A small special-machine firm needs an overhead gantry loader for washing lines. It builds each machine to order for one customer. Today two people lift wet baskets of long panels from a hand cart into the stations, and the work strains their backs.

The loader must take either of two baskets from a docked cart, carry it over its neighbour and set it down at either station. Cart and stations stand in one line. Carts turn in from an aisle at the left front corner, so that corner must have no upright. Loss of power or air must not drop or release a basket. The customer supplies the fence and light curtain, and nothing may run until they are connected.

The firm saws, laser-cuts, folds and welds. Its mill takes work up to 1 m long, and two fitters assemble each machine.

| Item | Target or limit |
|---|---|
| Volume | 5 a year |
| Selling price | about €45,000; material and bought parts up to €20,000 |
| Load | 50 kg, basket included |
| Panels in a basket | up to 650 long, 450 tall, stack 260 wide (mm) |
| Travel, lift speed | 300, 150 mm/s |
| One transfer, with return | 60 s at most |
| Placing along the line | within 5 mm |
| Station centres | 805 and 1,460 mm right of the cart's centre |
| Station seat, wall height | 380, 900 mm above floor |
| Cart platform | 915 x 610 mm, top at 190 mm |
| Room, all motion included | 4,000 long, 2,000 deep, 3,700 high (mm) |
| Mass with cart and empty baskets | 850 kg |
| Supply | 200 V three-phase, 600 W; air at 0.5 MPa |
| Floor anchors | M12 on a 150 mm square |
| Electrical standard | IEC 60204-1 |

## Design

**What the line asks for**

1. **Two powered directions are enough.** Cart and stations share one line, so the machine needs travel along it, a lift and a grip. I put the baskets 410 mm apart on the cart. The longest run, from the left basket to the far station, is then 205 + 1,460 = 1,665 mm. Travel between buffers is 1,970 mm.

2. **The neighbouring basket sets the lift.** A tray on the cart holds the baskets at 377 mm, close to the stations' 380 mm, so one bottom position serves all places. Lifting loops reach 1,065 mm above the floor. The 800 mm stroke raises a basket's foot to 1,136 mm, 71 mm over the next basket's loops and 236 mm over a station wall.

**A frame with an open corner**

3. **Two rails, with the lift between them.** A six-axis arm would also do the job, but it buys motions that nobody needs and would take much of the parts budget. A single beam with the lift hung beside it is cheaper, but 110 kg of head and load at 800 mm would twist it with 110 x 9.81 x 0.8 = 860 N m. Two rails, 1,360 mm apart, take the same load straight down.

4. **The deck overhangs the cart's way in.** The front posts stand 1,100 mm apart and the deck runs 1,150 mm past the left one. The rear posts stand 2,050 mm apart, the left one behind the cart. The long beams are 152 x 102 mm tube with a 3.2 mm wall, which saves mass over solid sections. With the laden carriage at its left buffer, the front rail carries about 1,100 N at 805 mm. That gives 886 N m / 66,000 mm³ = 13 MPa, and the beam dips about 0.4 mm.

5. **Rail seats are bolted on.** The 2.9 m deck does not fit the mill, and welding pulls it out of true. Each rail therefore lies on a loose flat bar, ground on both faces. At 2,520 mm the bar is too long for the mill as well, so its grinding must be bought in. Screws level the bar and 3.5 mm of poured epoxy then supports it.

**Travelling without skewing**

6. **A pinion at each end.** One driven side would let the carriage skew about a mast that stands 780 mm from the front rail. A 25 mm cross shaft turns two module 2, 30-tooth pinions on fixed racks. With half the torque, 16 N m, the 1,157 mm from sprocket to rear pinion winds up by about 0.2 mm at the rack.

7. **A 400 W brake motor.** At 1,430 rpm through 15:1 and 80% efficiency it gives 32 N m. On a 30 mm pitch radius that is just over 1,060 N at 300 mm/s. Stopping about 230 kg from full speed takes 12 mm while the brake closes (40 ms) and 10 mm at 1,000 N. The end switches trip 55 and 60 mm before the buffers.

8. **A third bearing beside the chain.** The chain pulls 32 N m / 48.6 mm = 660 N. On the two end bearings alone the shaft would bow about 3 mm at the chain. The extra bearing stands 55 mm from the chain.

9. **Switches instead of a servo.** There are only four stopping places. Thirteen proximity switches and an inverter suit the price better than a servo axis. The carriage creeps on to each stop switch.

**Lifting and letting go**

10. **An air cylinder for two heights.** A servo screw could stop anywhere, but only top and bottom are used, so the cheaper cylinder wins. Bore 80 and rod 25 give 4,536 mm² x 0.5 MPa = 2,270 N. The moving head is about 60 kg, so with the basket it needs 110 x 9.81 = 1,080 N. A spring-applied rod lock is there to hold it when air fails. Its holding force is not specified yet; it must exceed those 1,080 N, with a margin for catching a moving head.

11. **Two 38 mm guide rods.** They run in ball bushes 152 mm apart. Fully lowered, 100 N sideways at the hooks bends the rods by about 1.5 mm there. The hooks' V seats accept about 10 mm to either side.

12. **Hooks that the load keeps shut.** Each of two shafts carries two hooks. The seat hangs plumb under the shaft, 262 mm down, so the load pulls the hook to its closed position without air. A 32 mm cylinder with 20 mm stroke on a 110 mm lever opens the hooks 48 mm.

13. **Two arms to a hook.** If only two diagonal loops carry the basket, each takes 245 N. Arms 78 mm apart load the 6.35 mm wire near its corners: 123 N x 23 mm / 25 mm³ = 113 MPa. Counted the same way, as a simple beam, one central arm would give about 305 MPa.

**Catching the cart**

14. **Guided, damped and held.** Acetal strips leave 2 mm on each side of the cart. A laden cart of about 150 kg at 0.5 m/s brings 19 J. The damper takes 20 J, so the cart must not come in faster. At a walking pace of 1 m/s it would bring 75 J and jolt whoever holds the handle, so a larger damper must replace this one; its stroke, the load on the stop bar and a return spring that the magnets can hold down have to be worked out. Magnets hold it, and a switch proves that it is home and the right way round. Tray and baskets are stainless because they stay wet.

**Lines and stopping**

15. **A cable carrier and a spiral lead.** Motor, signal and air lines reach the carriage through an 80 x 50 mm carrier on the front beam. A spiral lead in a cup feeds the head. The stop switch and the customer's guards act in both channels of one safety relay, which feeds the contactors, torque enable and valves. With the guard socket empty, nothing runs.

**Making five a year**

- Frame, deck and carriage: sawn tube and laser-cut S235, welded and painted. The deck's seat and rack holes and the holes for the guide blocks are drilled after welding.
- Mast plate: all bores in one set-up, so the rods stay parallel. The bump-stop pedestals are bolted to it, because welding would move the bores.
- Head plate and bush housings: machined 6061-T6.
- Dock and cart riser: sawn aluminium profile, which can be shifted on site.
- Pinion hoods, guard plug and spiral cup: printed PETG, since five sets do not pay for a mould.
- Bought: rails, racks, gearmotor, chain, cylinders, bushes, cable carrier, electrical units, cart and the grinding of the rail seats.

**Assembly and service**

1. Stand the posts, join them, and set and level the deck.
2. Fit seats, rails and racks. Lower the carriage and bed it on its guide blocks.
3. Run the carriage to draw the rear rail parallel, then pour the rail beds.
4. Fit the cross shaft. Clamp its coupling with both pinions centred in their backlash, then fit motor, chain and guards.
5. Shim the mast plumb, then fit cylinder, rods and head.
6. Fit carrier, cabinet and lines. Align the dock under the head.
7. Proof-load, then test loss of power and air.

Chain tension is reset with slotted shims under the motor's foot. The clear cover shows the slack.

**Check against the brief**

- Volume: met; no piece needs a mould or die.
- Price and parts budget: not costed; the parts list must be priced before release. Air lift, switch positioning and bolted rail seats serve them.
- 50 kg: met on force, 1,080 of 2,270 N; proof load to be tested.
- Panels: met in both baskets; 755 long and 288 wide inside, with the top ring 524 above the floor wires. The ends stand 527 above the wires. Ends of 412 would do for panels up to 350, but a 450 panel would stand 38 above them.
- Speeds: 300 mm/s met by calculation; 150 mm/s to be set and tested.
- Transfer: about 35 s plus creeping; to be tested.
- Placing within 5 mm: to be tested.
- Stations and cart: met in place; both stations lie inside the travel. Missed for a cart that docks at a walking pace: the damper takes 20 of its 75 J.
- Room: met while running, mains cord apart; about 3,530 long with the carrier fully left, 1,800 deep and 3,354 high. Missed in depth with the cabinet door open, at about 2,340. Two half-width doors would still need 2,340 - 300 = 2,040, so I ask the buyer: may the door swing 340 mm past the limit while the cabinet is serviced?
- Mass: met; the first estimate is 620 kg and the summed pieces come to about 710 kg. To be weighed.
- Supply: 200 V and 0.5 MPa met; 600 W to be measured.
- Anchors: met at the posts' feet, with M12 on 150 mm. Missed at the dock, which needs four M10 anchors besides: the buyer must agree to them, or its floor brackets must give way to feet for M12 on that square.
- Open corner: met; the left front post stands 510 mm right of the cart's centre, and the cart with its tray reaches only 375.
- Loss of power or air, guard interlock and IEC 60204-1: to be tested. The standard is missed in two colours: the earth leads must be green-and-yellow, not plain green, and the stop switch needs a yellow surround instead of its black ring.

Weak spots I accept: there is no encoder, so every stop costs creeping time. The lift has one bottom height, so a much higher station would need a change. Over the left basket, the carrier's bend and 265 mm of its lower run hang past their trough on the links' own stops.

The model below still has the small damper and the two wrong colours. I release it for building only when those have been changed, the rod lock's force and the cost are known, and the buyer has allowed the door's swing and settled the dock's anchors.

design.py (build123d, millimetres) builds the pieces and their assembly, and ends with product, the parts list, where each made piece names the folder of its shop programs. Part 1 of 5:

FILE: design.py
"""Overhead gantry basket loader: rack-driven travel, air lift, two hook shafts, control cabinet, cart and dock."""
import math
from contextlib import contextmanager

from build123d import *


# Stock plate and sheet
T19, T16, T13, T10, T6, T5, T3, T2, T15 = 19.05, 15.88, 12.7, 9.53, 6.35, 4.76, 3.04, 2.28, 1.52
WALL = 3.175  # of all steel tubes

# Posts. The origin lies under the front left one.
POST, SPAN, FRONT_PITCH = 101.6, 1400, 1100
REAR_POST_X = (-570, 1480)
FOOT, ANCHOR_SQUARE = 200, 150
HEAD_L, HEAD_W, HEAD_BOLT_Y = 330, 190, 75
HEAD_BOLT_X, JACK_X = (-125, 0, 125), (-85, 85)
GUSSET_TOP, GUSSET_FOOT, GUSSET_H, GUSSET_KNEE = 110, 42, 200, 72
UNDERSIDE = 1870
POST_TOP = UNDERSIDE - 2 * T13
TIE_Z, TIE_H, TIE_W, SPARE_PAD_Z = 1112, 101.6, 50.8, 1338
PAD_W, PAD_H, PAD_BOLTS = 84, 220, (50, 180)
TIE_L = REAR_POST_X[1] - REAR_POST_X[0] - POST - 2 * (T13 + T10)
TIE_SCREW_X, TIE_SCREW_Z = (-515, -345, 650, 820), (-32, 32)
LOW_TIE_Y, LOW_TIE_Z = -30, 248
POST_FENCE_Y, POST_FENCE_Z = 15, (237, 259, 1575, 1597)

# Deck
DECK_X0, DECK_L, BEAM_H = -1150, 2900, 152.4
DECK_X, DECK_TOP = DECK_X0 + DECK_L / 2, UNDERSIDE + BEAM_H
FENCE_HOLE_X, FENCE_HOLE_Z = (-940, -530, -20, 485, 990), (1967, 1992)
RAIL_Y, RAIL_L, RAIL_PITCH, RAIL_W, RAIL_H = (20, SPAN - 20), 2520, 60, 23, 22  # size 25 profile rail
RAIL_HOLES = [RAIL_PITCH * (k + 0.5) for k in range(-21, 21)]
SEAT_W, SEAT_T, SEAT_BOLT_Y, SEAT_BOLT_PITCH, LEVEL_OFFSET, LEVEL_SCREW_L = 50.8, 9.2, 18.5, 480, 24, 12
BED_W, BED_T, SHIM_T = 46, 3.5, 2  # epoxy beds and shim packs, which take up the weldments' errors
RAIL_Z = DECK_TOP + BED_T + SEAT_T
BLOCK_L, BLOCK_W, BLOCK_H, BLOCK_BOLTS, BLOCK_X = 58, 48, 40, 35, (-222, 222)
BEAM_PAD_AT, BEAM_PAD = (-620, -20), (300, 60)
CABLE_TIE_Y, CABLE_TIE_Z = [SPAN / 2 + 318 * k for k in range(-2, 3)], 2000
BEARER_X, BEARER_L, BEARER_W, BEARER_H, BEARER_T = 300, 2660, 38.1, 101.6, 5
WEB_HOLES, WEB_HOLE_Z = [420 * k for k in range(-3, 4)], 2109
MODULE, PINION_TEETH, BACKLASH, PINION_W, PINION_HUB = 2, 30, 0.2, 20, 16
RACK, RACK_TEETH, RACK_Z = 20, 175, DECK_TOP + BEARER_H + SHIM_T
RACK_L = RACK_TEETH * math.pi * MODULE
MM_A_DEGREE = math.pi * MODULE * PINION_TEETH / 360
RACK_HOLES = [200 * k - 500 for k in range(6)]
RACK_Y = ((BEARER_W - POST) / 2, SPAN - (BEARER_W - POST) / 2)
PANEL_X0, PANEL_L, PANEL_Z, PANEL_H = -1090, 2720, 2030, 300
TROUGH_X, TROUGH_L, TROUGH_W, TROUGH_H, TROUGH_Z = 0, 2160, 164, 35, 2008
RIB_X = [-790 + 515 * k for k in range(4)]
SWITCH_RAIL, SWITCH_RAIL_X0, SWITCH_RAIL_L = 30, -1045, 2220
SWITCH_RISE, RIB_BOLTS, RIB_FLANGE = 72, (18, 45), 32
HUB_X, HUB_Y = 500, -91

# Travel: the carriage's middle as drawn, at its buffers and over the two stations
CARRIAGE_X, TRAVEL_X, STATION_X = 962.5, (-805, 1165), (295, 950)
RAIL_X = sum(TRAVEL_X) / 2
SHOE_L, SHOE_W, SHOE_Z = 548, 50.8, RAIL_Z + BLOCK_H + BED_T
BUFFER, BUFFER_Z, STOP_T, STOP_H, STOP_PAD, STRIKER = 30, 2085, 25.4, 76, (42, 60), (44, 36)
CHEEK_L, CHEEK_FOOT, CHEEK_TOP, CHEEK_NOTCH = 660, SHOE_Z + T10, 2294, 26
CROSS_X, CROSS_W, CROSS_H, CARRIAGE_TOP = 285, 76.2, 127, 2287
CROSS_L = RAIL_Y[1] - RAIL_Y[0] - T10
JOIST, JOIST_PITCH, JOIST_BOLTS = 31.75, 200, 100
SHAFT_X, SHAFT_D = 170, 25
SHAFT_Z = RACK_Z + RACK - MODULE + MODULE * PINION_TEETH / 2
SHAFT_END = (RACK_Y[1] - RACK_Y[0] + PINION_W) / 2
COUPLING_D, COUPLING_L, COUPLING_SEAT = 45, 75, 7
COUPLING_SCREWS = [(x, z) for x in (-17, 17) for z in (-28, -10, 10, 28)]
UNIT_BOLTS, INSERT_ENDS = 99, (2, 38)  # UCFL205 flange
PINION_SPACER_D = 31.75
PINION_SPACER_L = RAIL_Y[0] + T10 / 2 + INSERT_ENDS[0] - RACK_Y[0] - PINION_W / 2 - PINION_HUB
KEY_L, PINION_KEY, KEYWAY_TOP = 28, SHAFT_END - 18, SHAFT_D / 2 + 3.3  # DIN 6885, 8 x 7
CHAIN_PITCH, SPROCKET_TEETH, CHAIN_RUN, CHAIN_Y = 12.7, 24, 22, 275
SPROCKET_R = CHAIN_PITCH / 2 / math.sin(math.pi / SPROCKET_TEETH)
SPROCKET_KEY = SPAN / 2 - CHAIN_Y - 9
FRONT_SEATS, REAR_SEATS = (SPROCKET_KEY, PINION_KEY), (PINION_KEY,)
MOTOR_Y, MOTOR_Z, MOTOR_FOOT, MOTOR_BOLTS = 400, SHAFT_Z + CHAIN_RUN * CHAIN_PITCH, 70, (90, 128)
MOTOR_BASE_W, SPROCKET_HUB, SPROCKET_END, SPROCKET_SCREW = 172, 63, 21.4, 12
STEADY_Y = MOTOR_Y - MOTOR_BASE_W / 2  # the third bearing, beside the sprocket
GUARD_R, GUARD_WALL, GUARD_W, GUARD_SLOT, CENTRES = 72, 12, 32, 32, CHAIN_RUN * CHAIN_PITCH
RIM_T, STAY_RISE, PLUG_SCREWS = GUARD_W / 2, 120, [(-8, -65.5), (8, -65.5)]
HOOD_R, HOOD_L, HOOD_GAP, HOOD_FLOOR, HOOD_SCREWS = 36, 60, 3, (56, 24), [(-20, 48), (20, 48)]
DOG_X, DOG_L, DOG_Z, DOG_BOLTS, DOG_REACH = -75, 120, 2138, 60, 65.5
DECK_EARTH, CARRIAGE_EARTH = (1150, 1985), (-100, 2231)  # x and z
GROMMET_X, GROMMET_Z, GROMMET_D = -50, 2252, 60  # its floor holds the leads above the switch brackets
LEADS_Z = 2218  # of their runs inside the carriage
VALVE_Y, JUNCTION_Y, BOX_BOLTS = 800, 590, 140

# Cable carrier: links counted from the fixed end
LINK, LINK_W, LINK_H, LINK_TURN, CARRIER_Y = 60, 80, 50, 36, -150
LOWER_LINKS, UPPER_LINKS, CAMBER = 5, 21, 3  # the upper run arches from +3 to -3 degrees
LINK_LUG_R, LINK_LUG, LINK_SWING = (11, 21), 30, LINK_TURN + 2  # stop lugs: radii, and degrees of width and of travel
LINK_HEADINGS = [180] * LOWER_LINKS + [180 - LINK_TURN * k for k in range(1, 5)] + [CAMBER * (1 - 2 * k / (UPPER_LINKS - 1)) for k in range(UPPER_LINKS)]
CARRIER_PINS = [(-205, TROUGH_Z + LINK_H / 2)]
for heading in map(math.radians, LINK_HEADINGS):
    CARRIER_PINS.append((CARRIER_PINS[-1][0] + LINK * math.cos(heading), CARRIER_PINS[-1][1] + LINK * math.sin(heading)))
END_BOLT, END_BOLTS = 55, 50
TOW_L, TOW_W, TOW_H, TOW_BOLT = 210, 63.5, 38.1, 40

# Lift
MAST_Y, STROKE, ROD_D, ROD_PITCH = 800, 800, 38.1, 500
MAST_Z, MAST_TOP, HEAD_Z, PILOT = CARRIAGE_TOP + T16, 3325, 2140, 3
CYLINDER_W, CYLINDER_L, CYLINDER_BORE, CYLINDER_BOLTS, CYLINDER_SPIGOT = 95, 1014, 80, 72, 45
LOCK_L, CAP_L, PISTON_L, PISTON_ROD = 120, 44, 48, 25
THROTTLE_L = 50  # of a speed controller, from its port to its tube
FLOAT_D, FLOAT_L, ROD_THREAD, ROD_ENGAGED, ROD_NUT = 74, 116, 40, 25, 13  # M22 x 1.5 rod end
BUSH_D, BUSH_L = 60.33, 76.2  # 1 1/2 inch ball bush
HOUSING_D, HOUSING_BORE, HOUSING_ENDS, FLANGE_D, FLANGE_T = 82, 50.8, (-130, 98), 113, 14
FLANGE_PCD, CAP_PCD = 97, 71
PEDESTAL, PEDESTAL_Y, PEDESTAL_TOP, PEDESTAL_END, PEDESTAL_BOLTS = 50.8, 155, 2500, 70, 24
ABSORBER_NUT, ABSORBER_TOP = 6, MAST_TOP - STROKE - PEDESTAL_TOP

HOOK_X, HOOK_Y, HOOK_W, HOOK_DROP = 152, 310, 88, 262
HOOK_SHAFT_D, HOOK_SHAFT_L, HOOK_SHAFT_Z = 20, 724, 2080
HUB_D, HUB_STEP, HUB_L, LEVER_HUB_L = 37, 32, 98, 44
HANGER_W, HANGER_T, HANGER_Y, HANGER_BOLTS, HANGER_BORE = 63.5, 25.4, 245, 44, 26
HANGER_DROP = HEAD_Z - T19 - HOOK_SHAFT_Z
LEVER, GRIP_Y, GRIP_PIVOT_X, GRIP_STROKE, PIVOT_BOLTS = 110, 80, -70, 20, 50
GRIP_L, FORK_W, FORK_GAP, PIN_D = HOOK_X - GRIP_PIVOT_X, 26, 14, 10
HOSE_HOLE_X, HOSE_HOLE_Y = 60, 160
HOOK_SHANK, HOOK_TOE, HOOK_VEE, HOOK_SOLE = (14, 36), 22, 17, 18
SPIRAL_D, SPIRAL_R, SPIRAL_QUARTERS, SPIRAL_TOP = 12, 60, 37, 2262
CUP_BORE, CUP_WALL, CUP_H, CUP_SCREWS = 140, 3, 100, [(0, -46), (0, 46)]
ANCHOR_X, ANCHOR_L, ANCHOR_H, ANCHOR_BOLT = 59, 18, 33, -15
HEAD_BLOCK, HEAD_BLOCK_Y, HEAD_BLOCK_BOLTS = (40, 70, 32), 140, 40

# Cabinet: its own x and y lie in the back wall
DOOR_W, DOOR_H, DOOR_D, CASE_D, CABINET_X, CABINET_Z = 600, 520, 38, 208, FRONT_PITCH / 2, 1390
CASE_W, CASE_H, GASKET, DOOR_GAP = DOOR_W - 8, DOOR_H - 8, 4.5, 3  # the case's rim squeezes the foam by a third
DOOR_FACE = CASE_D + DOOR_GAP + T2
LUG_L, LUG_W, LUG_Y, LUG_BOLT, ANGLE = 115, 24, -44, 90, 50.8
RAIL_FACE = LUG_Y - T6
CABINET_RAIL_Z, CABINET_BOLT_X, SHELF_BOLT_X, SHELF_BOLT_Z = (1582, 1154, 1101), 230, (280, 305), (-9, 9)
CONTROLS = {"Green button": [(-176, 0)], "Red button": [(-121, 0)], "Blue button": [(-66, 0)], "Yellow button": [(-11, 0)],
            "White lamp": [(134, 0), (189, 0)], "Selector": [(189, -73)], "Stop switch": [(-93, -73)]}
TOWER_AT, GLAND_X, GLAND_DEPTH = (268, 150), (-190, 20, 56, 92, 128, 164, -16, 200, -60), 110
GLANDS = {"Gland": (0, 2, 3, 4), "Small gland": (1, 5, 6, 7), "Guard socket": (8,)}  # for cables of 10 and of 6, and the guards' plug
DOOR_EDGE, LEAF_W, LEAF_TOP, LATCH_L = DOOR_FACE - DOOR_D, 22, 6, 56
HINGE_L, KNUCKLE, KNUCKLES = 440, 11, 11
STRAP_X, STRAP_DEPTH, STRAP_Y, STRAP_FOLD, STRAP_T = -250, 175, 225, -155, 1.5
STANDOFF_L, STANDOFFS, DIN_Y, DIN_X, DIN_L, INVERTER_AT = 15, (380, 340), (110, -90), -60, 360, (190, 60)
TOGGLES = [(134, -162), (189, -162)]
PLATE_EARTH, CASE_EARTH, DOOR_EARTH = (-140, -168), (-140, -225), (235, -115)
WINDOW_W, WINDOW_T, WINDOW_SCREWS, WINDOW_EDGE = 186, 4, (35, 165), 14
DUCT, DUCT_X, DUCT_Z, DUCT_L, DUCT_SCREWS = 60, 5, 220, 1570, (100, 560, 1010, 1470)
DIN_UNITS = {"Breaker": [(-200, 0)], "Power supply": [(-145, 0)], "Controller": [(-40, 0)], "Safety relay": [(52, 0)], "Guard relay": [(77, 0)],
             "Brake relay": [(102, 0)], "Contactor": [(-195, 1), (-140, 1)], "Terminal row": [(0, 1)]}  # x and rail
DIN_SIZES = {"Breaker": (54, 85, 75), "Power supply": (40, 90, 100), "Controller": (150, 90, 85), "Safety relay": (22.5, 99, 114),
             "Guard relay": (22.5, 99, 114), "Brake relay": (22.5, 80, 90), "Contactor": (45, 77, 86), "Terminal row": (210, 68, 62)}
LIVE_WAYS, SWITCHED_WAYS = (-85, -75), 50  # x on the terminal row of 24 V and 0 V, and of the valves' 24 V behind the safety relay
AIR_UNIT_Z, PLUG_AT = 1400, (1750, -520, 22)

# Dock, cart and baskets
PROFILE, CORNER_BOLT = 40, 20
CART_X, CART_Y, CART_W, CART_L, CART_TOP = -510, 722.5, 610, 915, 190
CASTOR_D, CASTORS, CASTOR_TOP, TRAIL = 130, (400, 690), 165, 35
HANDLE_W, HANDLE_Y, HANDLE_D, HANDLE_KNEE, HANDLE_TOP, HANDLE_LEAN = 535, 315, 28, 680, 820, -85
BRAKE_ROD_X, BRAKE_ROD_Y, BRAKE_BAR_Z, BRAKE_HINGE, BRAKE_ARM = 237, -15, 146, 78, 52
CART_RUN = 1500  # out of the dock and from under the deck, to the front
DOCK_X, DOCK_Y, DOCK_PITCH, DOCK_H = 358, 735, 350, 180
SILL_Z, SILL_Y0, DOCK_END_Y = 68, 325, SPAN - POST / 2 - PROFILE / 2
DOCK_END_X0, DOCK_END_L, STUB_X, MAGNET_T = -1270, 3320, 200, 10
STOP_BAR_Y, STOP_BAR_Z, STOP_BAR_T = CART_Y + CART_L / 2 + MAGNET_T, SILL_Z + 2 * PROFILE, T16
STUB_L = SPAN - POST / 2 - STOP_BAR_Y - STOP_BAR_T
MAGNET_D, MAGNET_X, MAGNET_Z = 32, 150, 166  # in the middle of the flat of the cart's skirt
FLAG_Z, FLAG_T, CART_SWITCH_NOSE, CART_SWITCH_L = 250, 8, 9, 50  # 3 between flag and switch
GUIDE_T, GUIDE_H, GUIDE_Z, GUIDE_SINK, SPACER_D = 31, 25, 165, 10, 8  # leaves the cart 2 a side
RISER_X, RISER_Y, RISER_L, RISER_LEG, RISER_BOLT = 270, 780, 780, 105, 245
RISER_LEG_Y, RISER_CROSS_Y = (-370, 0, 370), (-330, 330)
TRAY_W, TRAY_L, TRAY_H, TRAY_Z = 750, 790, 180, CART_TOP + 2 * PROFILE + RISER_LEG
BASKET_PITCH, WIRE, FLOOR_WIRE, WIRE_R, LOOP_W, LOOP_Z = 410, 6.35, 6.35, 10, 125, 685
RING_X, RING_Y = HOOK_X + WIRE, HOOK_Y + LOOP_W / 2 + WIRE_R
RING_Z = [153 + 144 * k for k in range(4)]
SKID_TAPER, SKID_KNEE, SKID_X, FLOOR_Z, FLOOR_PITCH = 20, 50, 110, 58, 90  # the basket's tapered foot
COMB_W, COMB_H = 290, 530
TRAY_BOLTS, RIDGE_W, RIDGE_H, RIDGE_L, RUNNER_L = 450, 80, 70, 620, 750
EYE_BAR_X, EYE_BAR_L, EYE_BAR_Z = -545, 590, 712

# Travel switches. From either side the carriage creeps until the dog's right edge meets a stop switch.
# The end switches trip 55 and 60 before the buffers; a stop from full speed takes 22.
BASKET_X = (CART_X - BASKET_PITCH / 2, CART_X + BASKET_PITCH / 2)
STOP_SWITCH_X = [x + DOG_X + DOG_L / 2 for x in (*BASKET_X, *STATION_X)]
SLOW_SWITCH_X, END_SWITCH_X = (-833, -770, -662, -400, -262, 197, 875), (-885, 1090)
SWITCH_X = sorted([*STOP_SWITCH_X, *SLOW_SWITCH_X, *END_SWITCH_X])

# Metric screws: pitch, clearance hole, socket head, key
PITCH = {3: 0.5, 4: 0.7, 5: 0.8, 6: 1, 8: 1.25, 10: 1.5, 12: 1.75, 16: 2}
CLEAR = {3: 3.4, 4: 4.5, 5: 5.5, 6: 6.6, 8: 9, 10: 11, 12: 13.5, 16: 17.5}
HEAD_D = {3: 5.5, 4: 7, 5: 8.5, 6: 10, 8: 13, 10: 16, 12: 18, 16: 24}
RIVET_HOLE, CLINCH_HOLE, STUD_HOLE = {4: 6, 5: 7, 6: 9, 8: 11}, 5.4, 5  # rivet nuts, M4 clinch nuts, M5 clinch studs
WASHER = {4: (12, 1), 5: (15, 1.2), 6: (18, 1.6), 10: (25, 4)}  # ISO 7093; M10: DIN 7349
KEY_AF = {3: 2.5, 4: 3, 5: 4, 6: 5, 8: 6, 10: 8, 12: 10, 16: 14}

X, Y, Z, CUT = Vector(1, 0, 0), Vector(0, 1, 0), Vector(0, 0, 1), Mode.SUBTRACT
HOLES = []  # hole and thread table of the piece being built


# ---------------------------------------------------------------- features

def at(x=0, y=0, z=0, up=Z, along=None):
    """A place whose own z points along `up` and whose own x points along `along`."""
    return Location(Plane((x, y, z), x_dir=along or (Y if abs(up.X) > 0.9 else X), z_dir=up))


def corners(dx, dy, z=0):
    return [(i * dx / 2, j * dy / 2, z) for i in (-1, 1) for j in (-1, 1)]


def circle_of(count, pcd, z=0, start=0, y=0):
    turns = [math.radians(start + 360 * k / count) for k in range(count)]
    return [(pcd / 2 * math.cos(a), y + pcd / 2 * math.sin(a), z) for a in turns]


def block(xs, ys, zs, mode=Mode.ADD):
    """A box between two values on each axis; a single number is a centred width."""
    spans = [s if isinstance(s, tuple) else (-s / 2, s / 2) for s in (xs, ys, zs)]
    with Locations(tuple(sum(s) / 2 for s in spans)):
        Box(*(abs(b - a) for a, b in spans), mode=mode)


def rounds(points, along, d, length, mode=Mode.ADD):
    with Locations(*[at(*p, along) for p in points]):
        Cylinder(d / 2, length, align=(Align.CENTER, Align.CENTER, Align.MIN), mode=mode)


def disc(d, z0, z1, mode=Mode.ADD):
    rounds([(0, 0, z0)], Z, d, z1 - z0, mode)


def hexagon(flats, z0, z1, mode=Mode.ADD):
    with BuildSketch(Plane.XY.offset(z0)) as sketch:
        RegularPolygon(flats / 2, 6, major_radius=False)
    extrude(sketch.sketch, z1 - z0, mode=mode)


def plate(length, width, thickness, radius=3, z=0, mode=Mode.ADD):
    with BuildSketch(Plane.XY.offset(z)) as sketch:
        RectangleRounded(length, width, radius)
    extrude(sketch.sketch, thickness, mode=mode)


def outline(points, plane=Plane.XY):
    """A polygon; a third number rounds that corner."""
    flat = [p[:2] for p in points]
    area = sum(a[0] * b[1] - b[0] * a[1] for a, b in zip(flat, flat[1:] + flat[:1]))
    with BuildSketch(plane) as sketch:
        Polygon(*(flat if area > 0 else flat[::-1]), align=None)
        for x, y, radius in (p for p in points if len(p) == 3):
            fillet(sketch.vertices().sort_by_distance((x, y, 0))[0], radius)
    return sketch.sketch


def turned(points, mode=Mode.ADD):
    """A body of revolution about z through (diameter, z) points."""
    revolve(outline([(d / 2, *rest) for d, *rest in points], Plane.XZ), Axis.Z, mode=mode)


def shaft_bore(d, z0, z1, lead=1):
    """A bore with a lead-in at each end."""
    turned([(0, z0), (d + 2 * lead, z0), (d, z0 + lead), (d, z1 - lead), (d + 2 * lead, z1), (0, z1)], CUT)


def tube(width, height, length, plane=Plane.XY):
    with BuildSketch(plane) as section:
        RectangleRounded(width, height, 2 * WALL)
        RectangleRounded(width - 2 * WALL, height - 2 * WALL, WALL, mode=CUT)
    extrude(section.sketch, length)


def folded(points, t, length, plane):
    """Sheet folded square at radius t. It lies to the left of the points, and length / 2 to each side of the plane."""
    path = [Vector(*p) for p in points]
    lefts = [Z.cross((b - a).normalized()) for a, b in zip(path, path[1:])]
    near, far = [points[0]], [tuple(path[0] + lefts[0] * t)[:2]]
    for corner, a, b in zip(path[1:], lefts, lefts[1:]):
        radii = (2 * t, t) if a.cross(b).Z > 0 else (t, 2 * t)
        near.append((corner.X, corner.Y, radii[0]))
        far.append((*tuple(corner + (a + b) * t)[:2], radii[1]))
    ends = [points[-1], tuple(path[-1] + lefts[-1] * t)[:2]]
    extrude(outline(near + ends + far[::-1], plane.offset(-length / 2)), length)


def pan(length, width, height, t):
    """A floor with four flanges folded up."""
    # The corners and their reliefs are welded shut, and drawn without the bead
    for span, run, plane in ((length, width, Plane.XZ), (width, length, Plane.YZ)):
        folded([(-span / 2, height), (-span / 2, 0), (span / 2, 0), (span / 2, height)], t, run - 6 * t, plane)
    for s in (-1, 1):
        block((s * length / 2, s * (length / 2 - t)), width - 2 * t - 0.4, (3 * t, height))
        block(length - 2 * t - 0.4, (s * width / 2, s * (width / 2 - t)), (3 * t, height))


def drill(points, along, d, depth, blind=False, **how):
    rounds(points, along, d, depth, CUT)
    if blind:
        with Locations(*[at(*(Vector(p) + along * depth), along) for p in points]):
            Cone(d / 2, 0, 0.3 * d, align=(Align.CENTER, Align.CENTER, Align.MIN), mode=CUT)
    HOLES.extend(dict(at=tuple(p), along=tuple(along), d=d, depth=depth, blind=blind, **how) for p in points)


def tap(points, along, size, depth, blind=False, pitch=None):
    pitch = pitch or PITCH[size]
    drill(points, along, round(size - pitch + 0.01, 1), depth + 3 * pitch * blind, blind, tap=size, pitch=pitch, thread=depth)
    rounds(points, along, size, depth, CUT)


def rivet_holes(points, along, size):
    drill(points, along, RIVET_HOLE[size], WALL)


def stud(z, along, size, length, pitch=None):
    """An outside thread on the piece's z axis."""
    rounds([(0, 0, z)], along, size, length)
    HOLES.append(dict(at=(0, 0, z), along=tuple(along), tap=size, pitch=pitch or PITCH[size], thread=length, male=True))


def t_slot_section(size=PROFILE):
    """Outline, corner voids and core hole of the slot 8 profile; the 30 size has slot 6."""
    k = size / PROFILE
    side = [(20, -18.5), (20, -4.1), (15.7, -4.1), (15.7, -10.25), (12, -10.25), (8.5, -6.75)]
    side += [(x, -y) for x, y in reversed(side)]
    void = [(12.5, 12.5), (17.8, 12.5), (17.8, 17.8), (12.5, 17.8)]
    turns = [[[(k * (c * x - s * y), k * (s * x + c * y)) for x, y in shape] for c, s in ((1, 0), (0, 1), (-1, 0), (0, -1))] for shape in (side, void)]
    return sum(turns[0], []), turns[1], 6.8 * k


def t_slot(x0, x1, size=PROFILE):
    rim, voids, core = t_slot_section(size)
    with BuildSketch(Plane.YZ.offset(x0)) as section:
        Polygon(*rim, align=None)
        for void in voids:
            Polygon(*void, align=None, mode=CUT)
        Circle(core / 2, mode=CUT)
    extrude(section.sketch, x1 - x0)


def slot_bolt_holes(xs, along, screw, size=PROFILE):
    """Cross holes in a profile, with the lips opened so that the head seats on the slot's floor."""
    mouths = [tuple(X * x - along * size / 2) for x in xs]
    drill(mouths, along, HEAD_D[screw] + 0.5, size / 8, blind=True)
    drill(mouths, along, CLEAR[screw], size)


SLOT_FLOOR = 8.5  # from the axis of the 40 profile


# ---------------------------------------------------------------- posts and ties

def make_foot():
    with BuildPart() as foot:
        plate(FOOT, FOOT, T16, 10)
        drill(corners(ANCHOR_SQUARE, ANCHOR_SQUARE, T16), -Z, 14, T16)  # M12 floor anchors
    return foot.part


def post_tube():
    """The origin of a post is on the floor."""
    tube(POST, POST, POST_TOP - T16, Plane.XY.offset(T16))


def make_front_post():
    with BuildPart() as post:
        post_tube()
        rivet_holes([(POST / 2, LOW_TIE_Y + PROFILE / 2 + CORNER_BOLT, LOW_TIE_Z)], -X, 6)
        rivet_holes([(-POST / 2, POST_FENCE_Y, z) for z in POST_FENCE_Z], X, 5)  # for the fence
    return post.part


def make_duct_post():
    with BuildPart() as post:
        post_tube()
        rivet_holes([(-POST / 2, LOW_TIE_Y + PROFILE / 2 + CORNER_BOLT, LOW_TIE_Z)], X, 6)
        rivet_holes([(DUCT_X, -POST / 2, DUCT_Z + z) for z in DUCT_SCREWS], Y, 4)
        rivet_holes([(x, POST / 2, AIR_UNIT_Z) for x in (-30, 30)], -Y, 5)
    return post.part


def make_rear_post():
    with BuildPart() as post:
        post_tube()
        rivet_holes([(0, -POST / 2, SILL_Z + PROFILE), *[(x, -POST / 2, EYE_BAR_Z) for x in (-25, 25)]], Y, 6)
    return post.part


def head_points(xs, z):
    return [(x, y, z) for x in xs for y in (-HEAD_BOLT_Y, HEAD_BOLT_Y)]


def make_post_head():
    with BuildPart() as head:
        plate(HEAD_L, HEAD_W, T13, 5)
        tap(head_points(HEAD_BOLT_X, T13), -Z, 12, T13)
        disc(76, 0, T13, CUT)  # vents the post
    return head.part


def make_gusset():
    with BuildPart() as gusset:
        extrude(outline([(0, -10), (0, -GUSSET_H), (GUSSET_FOOT, -GUSSET_H), (GUSSET_TOP, -GUSSET_KNEE), (GUSSET_TOP, 0), (10, 0)]), T10)
    return gusset.part


def make_tie_pad():
    with BuildPart() as pad:
        plate(PAD_W, PAD_H, T13)
        tap(corners(*PAD_BOLTS, T13), -Z, 10, T13)
    return pad.part


def make_tie_flange():
    with BuildPart() as flange:
        plate(PAD_W, PAD_H, T10)
        rounds(corners(*PAD_BOLTS), Z, CLEAR[10], T10, CUT)
    return flange.part


def make_rear_tie():
    with BuildPart() as tie:
        tube(TIE_W, TIE_H, TIE_L, Plane.YZ.offset(-TIE_L / 2))
        rivet_holes([(x, -TIE_W / 2, z) for x in TIE_SCREW_X for z in TIE_SCREW_Z], Y, 8)  # for the stations' guides
    return tie.part


def make_low_tie():
    with BuildPart() as tie:
        t_slot(0, FRONT_PITCH - POST)
    return tie.part


def make_rail_lug():
    with BuildPart() as lug:  # its edge stays 7 above the angle's flat leg, clear of a root fillet of 6.35
        block((0, LUG_L), LUG_W, (0, T10))
        tap([(LUG_BOLT, 0, T10)], -Z, 8, T10)
        drill([(WINDOW_SCREWS[0], 0, T10)], -Z, 8, T10)  # clears a window screw's tip
    return lug.part


def make_cabinet_rail():
    half = (FRONT_PITCH - POST) / 2
    with BuildPart() as rail:
        block(2 * half - 16, (0, T6), ANGLE)
        block(2 * half - 16, (0, ANGLE), (-ANGLE / 2, T6 - ANGLE / 2))
        drill([(s * (half - LUG_BOLT), 0, 0) for s in (-1, 1)], Y, CLEAR[8], T6)
        tap([(s * x, 0, 0) for s in (-1, 1) for x in (CABINET_BOLT_X, *[half - x for x in WINDOW_SCREWS])], Y, 6, T6)
        tap([(s * x, 0, z) for s in (-1, 1) for x in SHELF_BOLT_X for z in SHELF_BOLT_Z], Y, 6, T6)
    return rail.part


WINDOW_SPAN, WINDOW_X = CABINET_RAIL_Z[0] - CABINET_RAIL_Z[1], sum(WINDOW_SCREWS) / 2


def window_screws(z):
    return corners(WINDOW_SCREWS[1] - WINDOW_SCREWS[0], WINDOW_SPAN, z)


def make_guard_window():
    # It closes the gap between a post and the cabinet
    with BuildPart() as window:
        plate(WINDOW_W, WINDOW_SPAN + 2 * WINDOW_EDGE, WINDOW_T, 5)
        rounds(window_screws(0), Z, 7, WINDOW_T, CUT)
        rounds([(LUG_BOLT - WINDOW_X, s * WINDOW_SPAN / 2, 0) for s in (-1, 1)], Z, 15, WINDOW_T, CUT)
    return window.part


def make_shelf_bracket(side=1):
    """A tapered web under the cabinet's floor. The origin is the middle of the lowest rail's face."""
    web, top = SHELF_BOLT_X[0] - 24, CABINET_Z - CASE_H / 2 - CABINET_RAIL_Z[2]
    with BuildPart() as bracket:
        folded([(SHELF_BOLT_X[1] + 13, 0), (web, 0), (web, -170)], T3, top + 22, Plane.XY.offset(top / 2 - 11))
        extrude(outline([(-25, -22), (-170, top - 12), (-170, -22)], Plane.YZ.offset(web)), T3, mode=CUT)
        rounds([(x, 0, z) for x in SHELF_BOLT_X for z in SHELF_BOLT_Z], -Y, CLEAR[6], T3, CUT)
        if side < 0:
            mirror(about=Plane.YZ, mode=Mode.REPLACE)
    return bracket.part


def make_right_shelf_bracket():
    return make_shelf_bracket(1)


def make_left_shelf_bracket():
    return make_shelf_bracket(-1)


# ---------------------------------------------------------------- deck

def seat_points(z, inward=0):
    """Six pairs of screws, one to each side of the rail."""
    return [(s * (SEAT_BOLT_PITCH * (k + 0.5) - inward), y, z) for s in (-1, 1) for k in range(3) for y in (-SEAT_BOLT_Y, SEAT_BOLT_Y)]


def deck_beam(rail_y):
    tube(POST, BEAM_H, DECK_L - 2 * T3, Plane.YZ.offset(T3 - DECK_L / 2))
    rivet_holes([(x - DECK_X, -POST / 2, z - UNDERSIDE - BEAM_H / 2) for x in FENCE_HOLE_X for z in FENCE_HOLE_Z], Y, 6)  # for the fence
    rivet_holes([(RAIL_X - DECK_X + x, rail_y + y, z) for x, y, z in seat_points(BEAM_H / 2)], -Z, 6)


def make_long_beam():
    with BuildPart() as beam:
        deck_beam(RAIL_Y[0])
        rivet_holes([(DECK_EARTH[0] - DECK_X, -POST / 2, DECK_EARTH[1] - UNDERSIDE - BEAM_H / 2)], Y, 5)
    return beam.part


def make_rear_beam():
    with BuildPart() as beam:
        deck_beam(RAIL_Y[1] - SPAN)
    return beam.part


def make_beam_pad():
    with BuildPart() as pad:  # over the cart's way in, for the site's light curtain
        plate(*BEAM_PAD, T10)
    return pad.part


def make_end_beam():
    with BuildPart() as beam:
        tube(POST, BEAM_H, SPAN - POST, Plane.YZ.offset((POST - SPAN) / 2))
        drill([(0, 0, BEAM_H / 2)], -Z, 6, WALL)  # vent
    return beam.part


def make_beam_cap():
    with BuildPart() as cap:
        plate(POST - 2, BEAM_H - 2, T3, 6)
    return cap.part


def make_deck_pad():
    with BuildPart() as pad:
        plate(HEAD_L, HEAD_W, T13, 5)
        plate(250, 70, T13, 20, mode=CUT)  # under the beam
        rounds(head_points(HEAD_BOLT_X, 0), Z, 14, T13, CUT)
        tap(head_points(JACK_X, T13), -Z, 10, T13)
    return pad.part


def make_rail_seat():
    """Ground on both faces and never welded. It is levelled on push and pull screws, and then bedded in epoxy."""
    with BuildPart() as seat:  # the deck is too large for the mill, so its seats are bolted on
        block(RAIL_L, SEAT_W, (0, SEAT_T))
        tap([(x, 0, SEAT_T) for x in RAIL_HOLES] + seat_points(SEAT_T, LEVEL_OFFSET), -Z, 6, SEAT_T)
        drill(seat_points(SEAT_T), -Z, 7, SEAT_T)
    return seat.part


def make_rail_bed():
    with BuildPart() as bed:
        block(RAIL_L, BED_W, (0, BED_T))
        rounds(seat_points(0) + seat_points(0, LEVEL_OFFSET), Z, 6.2, BED_T, CUT)
    return bed.part


def make_rack_bearer():
    """A channel on edge; the origin is under the rack's middle."""
    with BuildPart() as bearer:
        block(BEARER_L, BEARER_W, (0, BEARER_H))
        block(BEARER_L, (BEARER_T - BEARER_W / 2, BEARER_W), (BEARER_T, BEARER_H - BEARER_T), CUT)
        tap([(s * RACK_L / 2 + x, 0, BEARER_H) for s in (-1, 1) for x in RACK_HOLES], -Z, 5, BEARER_T)
        tap([(x, -BEARER_W / 2, WEB_HOLE_Z - DECK_TOP) for x in WEB_HOLES], Y, 5, BEARER_T)
    return bearer.part


def make_stop_block():
    with BuildPart() as stop:
        block(STOP_T, 2 * STOP_T, (0, STOP_H))
        tap([(STOP_T / 2, 0, BUFFER_Z - DECK_TOP - T6)], -X, 8, STOP_T)
    return stop.part


def make_stop_pad():
    with BuildPart() as pad:
        plate(*STOP_PAD, T6)
    return pad.part


def make_trough_rib():
    with BuildPart() as rib:
        folded([(RIB_FLANGE, 0), (0, 0), (0, -52)], T3, TROUGH_W - 6, Plane.XZ.offset(TROUGH_W / 2 - 3))
        extrude(outline([(-10, -52), (6 - TROUGH_W, -18), (6 - TROUGH_W, -52)], Plane.YZ), T3, mode=CUT)
        rounds([(RIB_FLANGE - 11, -y, 0) for y in RIB_BOLTS], -Z, 6, T3, CUT)
    return rib.part


def make_carrier_trough():
    """The origin is on the beam's face, under the floor."""
    with BuildPart() as trough:
        folded([(-TROUGH_W, TROUGH_H), (-TROUGH_W, 0), (0, 0)], T2, TROUGH_L, Plane.YZ)
        x, y = CARRIER_PINS[0][0] + END_BOLT - TROUGH_X, CARRIER_Y + POST / 2
        rounds([(x, y + s * END_BOLTS / 2, 0) for s in (-1, 1)], Z, CLEAR[5], T2, CUT)
        rounds([(HUB_X + s * BOX_BOLTS / 2, HUB_Y + POST / 2, 0) for s in (-1, 1)], Z, CLEAR[5], T2, CUT)
        rounds([(x + RIB_FLANGE - 11 - TROUGH_X, -y, 0) for x in RIB_X for y in RIB_BOLTS], Z, 6, T2, CUT)
    return trough.part


def make_rear_panel():
    with BuildPart() as panel:
        folded([(T15, 0), (T15, PANEL_H), (-40, PANEL_H)], T15, PANEL_L, Plane.YZ.offset(PANEL_L / 2))
        rounds([(BEARER_X + x - PANEL_X0, 0, WEB_HOLE_Z - PANEL_Z) for x in WEB_HOLES], Y, 6, T15, CUT)
    return panel.part


def switch_rail_bolts():
    return [BEARER_X + x for x in WEB_HOLES if BEARER_X + x < SWITCH_RAIL_X0 + SWITCH_RAIL_L]


def make_switch_rail():
    with BuildPart() as rail:
        t_slot(0, SWITCH_RAIL_L, SWITCH_RAIL)
        slot_bolt_holes([x - SWITCH_RAIL_X0 for x in switch_rail_bolts()], Y, 5, SWITCH_RAIL)
    return rail.part


def make_switch_bracket():
    with BuildPart() as bracket:
        with BuildSketch():
            with Locations((0, 39)):
                RectangleRounded(35, 104, 2)
            Circle(CLEAR[5] / 2, mode=CUT)
            with Locations(*[(0, SWITCH_RISE + y) for y in (9, -9, -27)]):
                Circle(CLEAR[3] / 2, mode=CUT)
        extrude(amount=T5)
    return bracket.part


# ---------------------------------------------------------------- carriage

def shoe_holes(z):
    return [(x + dx, dy, z) for x in BLOCK_X for dx, dy, _ in corners(BLOCK_BOLTS, BLOCK_BOLTS)]


def make_shoe():
    """It stands on a levelling screw over each guide block until the gap has been filled."""
    with BuildPart() as shoe:
        block(SHOE_L, SHOE_W, (0, T10))
        drill(shoe_holes(T10), -Z, 7, T10)
        tap([(x, BLOCK_BOLTS / 2, T10) for x in BLOCK_X], -Z, 6, T10)
    return shoe.part


def make_block_bed():
    # Cast against the block's waxed face as it sits on its rail, so that a tilted shoe cannot cramp it
    with BuildPart() as bed:
        block(BLOCK_L, BLOCK_W, (0, BED_T))
        rounds([*corners(BLOCK_BOLTS, BLOCK_BOLTS), (0, BLOCK_BOLTS / 2, 0)], Z, 6.2, BED_T, CUT)
    return bed.part


def make_striker():
    with BuildPart() as striker:  # it meets the buffer's whole face
        plate(*STRIKER, T6)
    return striker.part


def make_cheek():
    """The carriage's end plate; its corners pass over the stop blocks. The origin is the middle of its lower edge."""
    half = [(SHOE_L / 2, 0), (SHOE_L / 2, CHEEK_NOTCH, 5), (CHEEK_L / 2, CHEEK_NOTCH, 5), (CHEEK_L / 2, CHEEK_TOP - CHEEK_FOOT, 5)]
    with BuildPart() as cheek:
        extrude(outline(half + [(-x, *rest) for x, *rest in reversed(half)]), T10)
        rounds([(SHAFT_X, SHAFT_Z - CHEEK_FOOT, 0)], Z, 44, T10, CUT)
        rounds([(GROMMET_X, GROMMET_Z - CHEEK_FOOT, 0)], Z, GROMMET_D, T10, CUT)
        tap([(SHAFT_X + s * UNIT_BOLTS / 2, SHAFT_Z - CHEEK_FOOT, T10) for s in (-1, 1)], -Z, 10, T10)
        tap([(DOG_X + s * DOG_BOLTS / 2, DOG_Z - CHEEK_FOOT, T10) for s in (-1, 1)], -Z, 5, T10)
        tap([(CARRIAGE_EARTH[0], CARRIAGE_EARTH[1] - CHEEK_FOOT, T10)], -Z, 5, T10)
        tap([(SHAFT_X + x, SHAFT_Z + y - CHEEK_FOOT, T10) for x, y in HOOD_SCREWS], -Z, 4, T10)
    return cheek.part


def make_steady_plate():
    """It takes the chain's pull off the cross shaft. The origin is on the shaft."""
    beam = CROSS_X - CROSS_W / 2 - SHAFT_X
    with BuildPart() as steady:
        extrude(outline([(-70, -42, 10), (beam, -42, 10), (beam, 160), (-40, 160, 10), (-70, 42, 10)]), T10)
        disc(44, 0, T10, CUT)
        tap([(s * UNIT_BOLTS / 2, 0, T10) for s in (-1, 1)], -Z, 10, T10)
    return steady.part


def round_the_chain(radius, thickness, mode=Mode.ADD):
    """The origin is on the lower sprocket; y points to the upper one."""
    with BuildSketch() as sketch:
        with Locations((0, CENTRES / 2)):
            SlotCenterToCenter(CENTRES, 2 * radius, rotation=90)
    extrude(sketch.sketch, thickness, mode=mode)


def guard_screws(z):
    return [(x, y + CENTRES / 2, z) for x, y, _ in corners(2 * GUARD_R - GUARD_WALL, CENTRES - 40)]


def plug_screws(z):
    return [(x, y, z) for x, y in PLUG_SCREWS]


def make_guard_plate():
    with BuildPart() as back:
        round_the_chain(GUARD_R, T2)
        rounds([(0, 0, 0), (0, CENTRES, 0)], Z, SPROCKET_HUB + 9, T2, CUT)
        rounds(guard_screws(0) + plug_screws(0), Z, CLINCH_HOLE, T2, CUT)
        rounds([(0, STAY_RISE, 0)], Z, 40, T2, CUT)  # the torch reaches the stay through it
    return back.part


def make_guard_stay():
    with BuildPart() as stay:
        tube(PEDESTAL, PEDESTAL, STEADY_Y - T10 - CHAIN_Y - GUARD_W / 2 - T2)
    return stay.part


def make_guard_rim():
    # Two layers make a band round the chain, which keeps fingers out of its nips; the gap drops over the shaft
    with BuildPart() as rim:
        round_the_chain(GUARD_R, RIM_T)
        round_the_chain(GUARD_R - GUARD_WALL, RIM_T, CUT)
        block(GUARD_SLOT, (-GUARD_R, 0), (0, RIM_T), CUT)
        drill(guard_screws(RIM_T), -Z, CLEAR[4], RIM_T)
    return rim.part


def make_guard_cover():
    with BuildPart() as cover:  # clear, so that the chain's slack can be seen
        round_the_chain(GUARD_R, WINDOW_T)
        disc(GUARD_SLOT, 0, WINDOW_T, CUT)
        block(GUARD_SLOT, (-GUARD_R, 0), (0, WINDOW_T), CUT)
        rounds(guard_screws(0), Z, CLEAR[4], WINDOW_T, CUT)
    return cover.part


def make_guard_plug():
    # It closes the gap of rim and cover from below, and leaves 3.5 round the shaft
    top = GUARD_W + WINDOW_T
    with BuildPart() as plug:
        block(GUARD_SLOT - 0.6, (-GUARD_R - 1, -8), (0, top))
        disc(2 * GUARD_R, 0, top, Mode.INTERSECT)
        disc(2 * (GUARD_R - GUARD_WALL), 0, GUARD_W, CUT)
        disc(GUARD_SLOT, 0, top, CUT)
        rounds(plug_screws(0), Z, 5, top, CUT)
    return plug.part


def make_pinion_hood():
    """The origin is on the shaft, at the cheek's outer face. Its skirt straddles the rack, too near for a finger."""
    edge = RACK_Z + HOOD_GAP - SHAFT_Z
    with BuildPart() as hood:
        extrude(outline([(-30, 0), (30, 0), (30, 58, 8), (-30, 58, 8)]), 4)
        for r, length, mode in ((HOOD_R + 3, HOOD_L + 2.5, Mode.ADD), (HOOD_R, HOOD_L, CUT)):
            extrude(outline([(-r, edge), (r, edge), (r, r, r - 1), (-r, r, r - 1)]), length, mode=mode)
        block(3 * HOOD_R, (edge, edge + RACK), (HOOD_L - RACK - 2 * HOOD_GAP, HOOD_L), CUT)
        rounds([(x, y, 0) for x, y in HOOD_SCREWS], Z, 5, 4, CUT)
    return hood.part


def make_hood_floor():
    with BuildPart() as floor:  # it closes the hood from below, and ends short of the shoe's screws
        block(*HOOD_FLOOR, (-T3 / 2, T3 / 2))
    return floor.part


def make_cross_beam():
    with BuildPart() as beam:
        tube(CROSS_W, CROSS_H, CROSS_L, Plane.YZ.offset(-CROSS_L / 2))
        rivet_holes([(y - SPAN / 2 + s * BOX_BOLTS / 2, 0, CROSS_H / 2) for y in (VALVE_Y, JUNCTION_Y) for s in (-1, 1)], -Z, 5)
    return beam.part


def make_mast_joist():
    with BuildPart() as joist:
        block(2 * CROSS_X - CROSS_W, JOIST, (-JOIST, 0))
        tap([(s * JOIST_BOLTS / 2, 0, 0) for s in (-1, 1)], -Z, 10, JOIST)
    return joist.part


def make_motor_base():
    """A channel that stands on both cross beams. The origin is on its top."""
    leg, half = MOTOR_Z - MOTOR_FOOT - T15 - CARRIAGE_TOP, MOTOR_BASE_W / 2
    with BuildPart() as base:
        folded([(half, -leg), (half, 0), (-half, 0), (-half, -leg)], T3, 2 * CROSS_X + 50, Plane.YZ)
        rounds([(SHAFT_X + x, y, 0) for x, y, _ in corners(*MOTOR_BOLTS)], -Z, CLEAR[8], T3, CUT)
    return base.part


def make_motor_shim():
    # It slides in under the slackened foot; its thickness sets the chain's tension
    with BuildPart() as shim:
        plate(MOTOR_BOLTS[0] + 30, 26, T15)
        for x in (-MOTOR_BOLTS[0] / 2, MOTOR_BOLTS[0] / 2):
            rounds([(x, 0, 0)], Z, CLEAR[8], T15, CUT)
            block((x - CLEAR[8] / 2, x + CLEAR[8] / 2), (0, 13), (0, T15), CUT)
    return shim.part


def make_tow_arm():
    """An angle that reaches from the front cheek over the carrier's moving end."""
    middle = RAIL_Y[0] - T10 / 2 - CARRIER_Y
    with BuildPart() as arm:
        block((0, TOW_L), (0, TOW_W), (0, T5))
        block((0, TOW_L), (0, T5), (0, TOW_H))
        drill([(middle + s * END_BOLTS / 2, TOW_BOLT, T5) for s in (-1, 1)], -Z, CLEAR[5], T5)
    return arm.part


def make_switch_dog():
    # Its blade passes the proximity switches at 2.5 mm, half their range
    with BuildPart() as dog:
        folded([(-12, 0), (28, 0), (28, DOG_REACH - T3), (62, DOG_REACH - T3)], T3, DOG_L, Plane.YZ)
        rounds([(s * DOG_BOLTS / 2, 0, 0) for s in (-1, 1)], Z, CLEAR[5], T3, CUT)
    return dog.part


def make_half_shaft(seats):
    """x counts from the middle of the span."""
    with BuildPart() as shaft:
        rounds([(1, 0, 0)], X, SHAFT_D - 0.02, SHAFT_END - 1)
        chamfer(shaft.edges().filter_by(GeomType.CIRCLE), 0.4)
        with BuildSketch(Plane.XY.offset(SHAFT_D / 2 - 4)):  # DIN 6885 seats for 8 x 7 keys
            with Locations(*[(x, 0) for x in seats]):
                SlotOverall(KEY_L, 8)
        extrude(amount=5, mode=CUT)
    return shaft.part


def make_front_shaft():
    return make_half_shaft(FRONT_SEATS)


def make_rear_shaft():
    return make_half_shaft(REAR_SEATS)


def make_pinion_spacer():
    with BuildPart() as spacer:  # it stops on the bearing's inner ring, with the pinion over its rack
        disc(PINION_SPACER_D, 0, PINION_SPACER_L)
        disc(PINION_SPACER_D - 2 * WALL, 0, PINION_SPACER_L, CUT)
    return spacer.part


# ---------------------------------------------------------------- lift

def rod_points(z):
    return [(0, s * ROD_PITCH / 2, z) for s in (-1, 1)]


def make_mast_plate():
    with BuildPart() as mast:
        plate(140, ROD_PITCH + 120, T16, 20)
        rounds(rod_points(0), Z, HOUSING_D, T16, CUT)
        disc(CYLINDER_SPIGOT, 0, T16, CUT)
        chamfer([e for e in mast.edges().group_by(Axis.Z)[-1] if e.is_closed], 0.5)
        drill(corners(CYLINDER_BOLTS, CYLINDER_BOLTS, T16) + corners(JOIST_BOLTS, JOIST_PITCH, T16), -Z, CLEAR[10], T16)
        drill(corners(PEDESTAL_BOLTS, 2 * PEDESTAL_Y, T16), -Z, CLEAR[8], T16)
        tap([p for _, y, _ in rod_points(0) for p in circle_of(4, FLANGE_PCD, T16, 45, y)], -Z, 8, T16)
        tap([(ANCHOR_X, ANCHOR_BOLT - SPIRAL_R, T16)], -Z, 6, T16)
    return mast.part


def make_pedestal():
    with BuildPart() as pedestal:
        tube(PEDESTAL, PEDESTAL, PEDESTAL_TOP - 2 * T13 - MAST_Z)
    return pedestal.part


def make_pedestal_foot():
    with BuildPart() as foot:  # bolted, so that no weld draws the mast plate's bores out of line
        plate(PEDESTAL_END, PEDESTAL_END, T13)
        tap([(s * PEDESTAL_BOLTS / 2, 0, T13) for s in (-1, 1)], -Z, 8, T13)
    return foot.part


def make_pedestal_cap():
    with BuildPart() as cap:
        plate(PEDESTAL_END, PEDESTAL_END, T13)
        tap([(0, 0, T13)], -Z, 20, T13, pitch=1.5)
    return cap.part


def make_bush_housing():
    low, high = HOUSING_ENDS
    outside = HOUSING_D - 0.08
    with BuildPart() as housing:
        turned([(BUSH_D + 2, low), (outside - 2, low), (outside, low + 1), (outside, 0), (FLANGE_D, 0), (FLANGE_D, FLANGE_T),
                (outside, FLANGE_T), (outside, high - 1), (outside - 2, high), (BUSH_D + 2, high), (BUSH_D, high - 1), (BUSH_D, high - BUSH_L),
                (HOUSING_BORE, high - BUSH_L), (HOUSING_BORE, low + BUSH_L), (BUSH_D, low + BUSH_L), (BUSH_D, low + 1)])
        drill(circle_of(4, FLANGE_PCD, FLANGE_T, 45), -Z, CLEAR[8], FLANGE_T)
        tap(circle_of(3, CAP_PCD, high), -Z, 4, 11, blind=True)
        tap(circle_of(3, CAP_PCD, low), Z, 4, 11, blind=True)
    return housing.part


def make_bush_cap():
    with BuildPart() as cap:
        disc(HOUSING_D, 0, T3)
        disc(ROD_D + 8, 0, T3, CUT)
        rounds(circle_of(3, CAP_PCD), Z, CLEAR[4], T3, CUT)
    return cap.part


def make_guide_rod():
    length = MAST_TOP - HEAD_Z + 2 * PILOT
    with BuildPart() as rod:
        disc(ROD_D, 0, length)
        chamfer(rod.edges().filter_by(GeomType.CIRCLE), 0.5)
        tap([(0, 0, 0)], Z, 16, 30, blind=True)
        tap([(0, 0, length)], -Z, 16, 30, blind=True)
    return rod.part


def make_top_plate():
    """A C that passes round the cylinder. It is built upside down, the rods' pilots on top."""
    half = [(-150, 150, 10), (-20, 292, 20), (45, 292, 20), (45, 160, 10), (-65, 65, 10)]
    with BuildPart() as top:
        extrude(outline(half + [(x, -y, r) for x, y, r in reversed(half)]), T13)
        rounds(rod_points(T13), -Z, ROD_D + 0.1, PILOT, CUT)
        rounds(rod_points(0), Z, CLEAR[16], T13, CUT)
    return top.part

# ---------------------------------------------------------------- head

def hanger_bolts(z):
    return [(x + s * HANGER_BOLTS / 2, y, z) for x, y, _ in corners(2 * HOOK_X, 2 * HANGER_Y) for s in (-1, 1)]


def pivot_bolts(z):
    return [(side * GRIP_PIVOT_X + s * PIVOT_BOLTS / 2, side * GRIP_Y, z) for side in (1, -1) for s in (-1, 1)]


def head_block_bolts(z):
    return [(-SPIRAL_R, HEAD_BLOCK_Y + s * HEAD_BLOCK_BOLTS / 2, z) for s in (-1, 1)]


def cup_screws(z):
    return [(x, y, z) for x, y in CUP_SCREWS]


def make_head_plate():
    quarter = [(110, 205, 20), (190, 205, 8), (190, 285, 8)]
    half = [(x, -y, r) for x, y, r in reversed(quarter)] + quarter
    with BuildPart() as head:
        extrude(outline(half + [(-x, -y, r) for x, y, r in half]), T19)
        rounds([(s * HOSE_HOLE_X, s * HOSE_HOLE_Y, 0) for s in (-1, 1)], Z, 50, T19, CUT)
        drill([(0, 0, T19)], -Z, 23, T19)
        rounds(rod_points(T19), -Z, ROD_D + 0.1, PILOT, CUT)
        drill(rod_points(T19), -Z, CLEAR[16], T19)
        drill(hanger_bolts(T19), -Z, CLEAR[8], T19)
        drill(pivot_bolts(T19), -Z, CLEAR[6], T19)
        drill(head_block_bolts(T19) + cup_screws(T19), -Z, CLEAR[5], T19)
    return head.part


def make_spiral_cup():
    """The spiral lead stacks in it as the head rises, and its tail leaves by the slot. Its floor passes over the floating joint."""
    outside, flare, hole = CUP_BORE + 2 * CUP_WALL, 14, FLOAT_D + 2
    with BuildPart() as cup:
        turned([(hole, 0), (outside, 0), (outside, CUP_H - flare), (outside + flare, CUP_H), (CUP_BORE + flare, CUP_H),
                (CUP_BORE, CUP_H - flare), (CUP_BORE, CUP_WALL), (hole, CUP_WALL)])
        extrude(outline([(0, 0), (-120, 20), (-100, 120)], Plane.XY.offset(CUP_WALL)), CUP_H, mode=CUT)
        rounds(cup_screws(0), Z, 6, CUP_WALL, CUT)
    return cup.part


def make_shaft_hanger():
    """The origin is in the middle of the bore."""
    with BuildPart() as hanger:
        block(HANGER_W, HANGER_T, (-25, HANGER_DROP))
        rounds([(0, -HANGER_T / 2, 0)], Y, HANGER_BORE, HANGER_T, CUT)
        chamfer(hanger.edges().filter_by(GeomType.CIRCLE).sort_by(Axis.Y)[-1], 0.5)
        tap([(s * HANGER_BOLTS / 2, 0, HANGER_DROP) for s in (-1, 1)], -Z, 8, 19, blind=True)
    return hanger.part


def make_pivot_bracket():
    """The origin is on the cylinder's pin."""
    top = HANGER_DROP + LEVER
    with BuildPart() as bracket:
        extrude(outline([(-13, -13, 10), (13, -13, 10), (13, 25), (35, top - 30), (35, top), (-35, top), (-35, top - 30), (-13, 25)]), T13)
        drill([(0, 0, T13)], -Z, PIN_D, T13, ream=True)
        tap([(s * PIVOT_BOLTS / 2, top, T13 / 2) for s in (-1, 1)], -Y, 6, 14, blind=True)
    return bracket.part


LEVER_PIN_Y = GRIP_Y + 21


def make_hook_shaft():
    with BuildPart() as shaft:
        rounds([(0, -HOOK_SHAFT_L / 2, 0)], Y, HOOK_SHAFT_D - 0.05, HOOK_SHAFT_L)
        chamfer(shaft.edges().filter_by(GeomType.CIRCLE), 0.4)
        drill([(HOOK_SHAFT_D / 2, y, 0) for y in (-HOOK_Y, LEVER_PIN_Y, HOOK_Y)], -X, 6, HOOK_SHAFT_D)
    return shaft.part


def make_hook_hub():
    end, step, seat = HUB_L / 2, HOOK_W / 2 - T10, HUB_STEP - 0.2
    half = [(HOOK_SHAFT_D, end - 0.5), (HOOK_SHAFT_D + 1, end), (seat - 1, end), (seat, end - 0.5), (seat, step), (HUB_D, step)]
    with BuildPart() as hub:
        turned(half + [(d, -z) for d, z in reversed(half)])
        drill([(0, 0, end)], -Z, HOOK_SHAFT_D, HUB_L, ream=True)
        drill([(HUB_D / 2, 0, 0)], -X, 6, HUB_D)
    return hub.part


def make_lever_hub():
    """The origin is in the middle of the lever."""
    low, seat = -T13 / 2 - 5, HUB_STEP - 0.2
    high = low + LEVER_HUB_L
    with BuildPart() as hub:
        turned([(HOOK_SHAFT_D, low + 0.5), (HOOK_SHAFT_D + 1, low), (seat - 1, low), (seat, low + 0.5), (seat, T13 / 2), (HUB_D, T13 / 2),
                (HUB_D, high - 0.5), (HUB_D - 1, high), (HOOK_SHAFT_D + 1, high), (HOOK_SHAFT_D, high - 0.5)])
        drill([(0, 0, high)], -Z, HOOK_SHAFT_D, LEVER_HUB_L, ream=True)
        drill([(HUB_D / 2, 0, LEVER_PIN_Y - GRIP_Y)], -X, 6, HUB_D)
    return hub.part


def make_hook_arm():
    """The V centres the wire plumb under the shaft, so the load keeps the hook closed without air."""
    (inner, outer), root, sole = HOOK_SHANK, -HOOK_DROP - 1.5, -HOOK_DROP - HOOK_SOLE
    with BuildPart() as arm:
        extrude(outline([(-27, 27, 20), (-27, -25, 15), (inner, -75, 20), (inner, root + inner, 5), (0, root, 3.6), (-HOOK_VEE, root + HOOK_VEE, 2),
                         (-HOOK_TOE, root + HOOK_VEE, 2), (-HOOK_TOE, sole, 8), (outer, sole, 12), (outer, 27, 20)]), T10)
        disc(HUB_STEP, 0, T10, CUT)
    return arm.part


def make_toe_bar():
    with BuildPart() as bar:
        block(T10, HOOK_W - 2 * T10, T19)
    return bar.part


def make_hook_lever():
    with BuildPart() as lever:
        extrude(outline([(-30, 30, 25), (-30, -20, 30), (-12, -LEVER + 25), (-12, -LEVER - 12, 10),
                         (12, -LEVER - 12, 10), (12, -LEVER + 25), (30, -20, 30), (30, 30, 25)]), T13)
        disc(HUB_STEP, 0, T13, CUT)
        drill([(0, -LEVER, T13)], -Z, PIN_D, T13, ream=True)
    return lever.part


CLIP_D, CLIP_W, CLIP_Z, PIN_L = 8, 1.1, FORK_W + 0.3, FORK_W + 4  # DIN 6799 groove


def make_clevis_pin():
    shank = PIN_D - 0.06
    with BuildPart() as pin:
        turned([(0, -3), (15, -3), (15, 0), (shank, 0), (shank, CLIP_Z), (CLIP_D, CLIP_Z), (CLIP_D, CLIP_Z + CLIP_W), (shank, CLIP_Z + CLIP_W),
                (shank, PIN_L - 0.8), (shank - 1.6, PIN_L), (0, PIN_L)])
    return pin.part


# ---------------------------------------------------------------- cabinet

def cabinet_bolts(z):
    return [(s * CABINET_BOLT_X, rail - CABINET_Z, z) for s in (-1, 1) for rail in CABINET_RAIL_Z[:2]]


def make_cabinet_case():
    with BuildPart() as case:
        pan(CASE_W, CASE_H, CASE_D, T2)
        rounds(cabinet_bolts(0), Z, CLEAR[6], T2, CUT)
        rounds(corners(*STANDOFFS), Z, 7.1, T2, CUT)
        rounds([(x, -CASE_H / 2, GLAND_DEPTH) for x in GLAND_X], Y, 20.5, T2, CUT)  # M20 glands
        rounds([(TOWER_AT[0], CASE_H / 2, TOWER_AT[1])], -Y, 20.5, T2, CUT)
        rounds([(*CASE_EARTH, 0)], Z, STUD_HOLE, T2, CUT)
        rounds([(STRAP_X, CASE_H / 2, STRAP_DEPTH)], -Y, STUD_HOLE, T2, CUT)
    return case.part


def make_cabinet_door():
    """Built face down, so its y runs against the cabinet's."""
    with BuildPart() as door:
        pan(DOOR_W, DOOR_H, DOOR_D, T2)
        rounds([(x, -y, 0) for spots in CONTROLS.values() for x, y in spots], Z, 22.3, T2, CUT)  # IEC 60947 22 mm holes
        rounds([(x, -y, 0) for x, y in TOGGLES], Z, 12.2, T2, CUT)
        rounds([(DOOR_EARTH[0], -DOOR_EARTH[1], 0), (STRAP_X, -STRAP_Y, 0)], Z, STUD_HOLE, T2, CUT)
    return door.part


def make_door_gasket():
    with BuildPart() as gasket:
        plate(CASE_W + 3, CASE_H + 3, GASKET, 3)
        plate(CASE_W - 24, CASE_H - 24, GASKET, mode=CUT)
    return gasket.part


def din_screws(z):
    return [(DIN_X + s * (DIN_L / 2 - 10), y, z) for y in DIN_Y for s in (-1, 1)]


def inverter_screws(z):
    return [(INVERTER_AT[0], INVERTER_AT[1] + s * 72, z) for s in (-1, 1)]
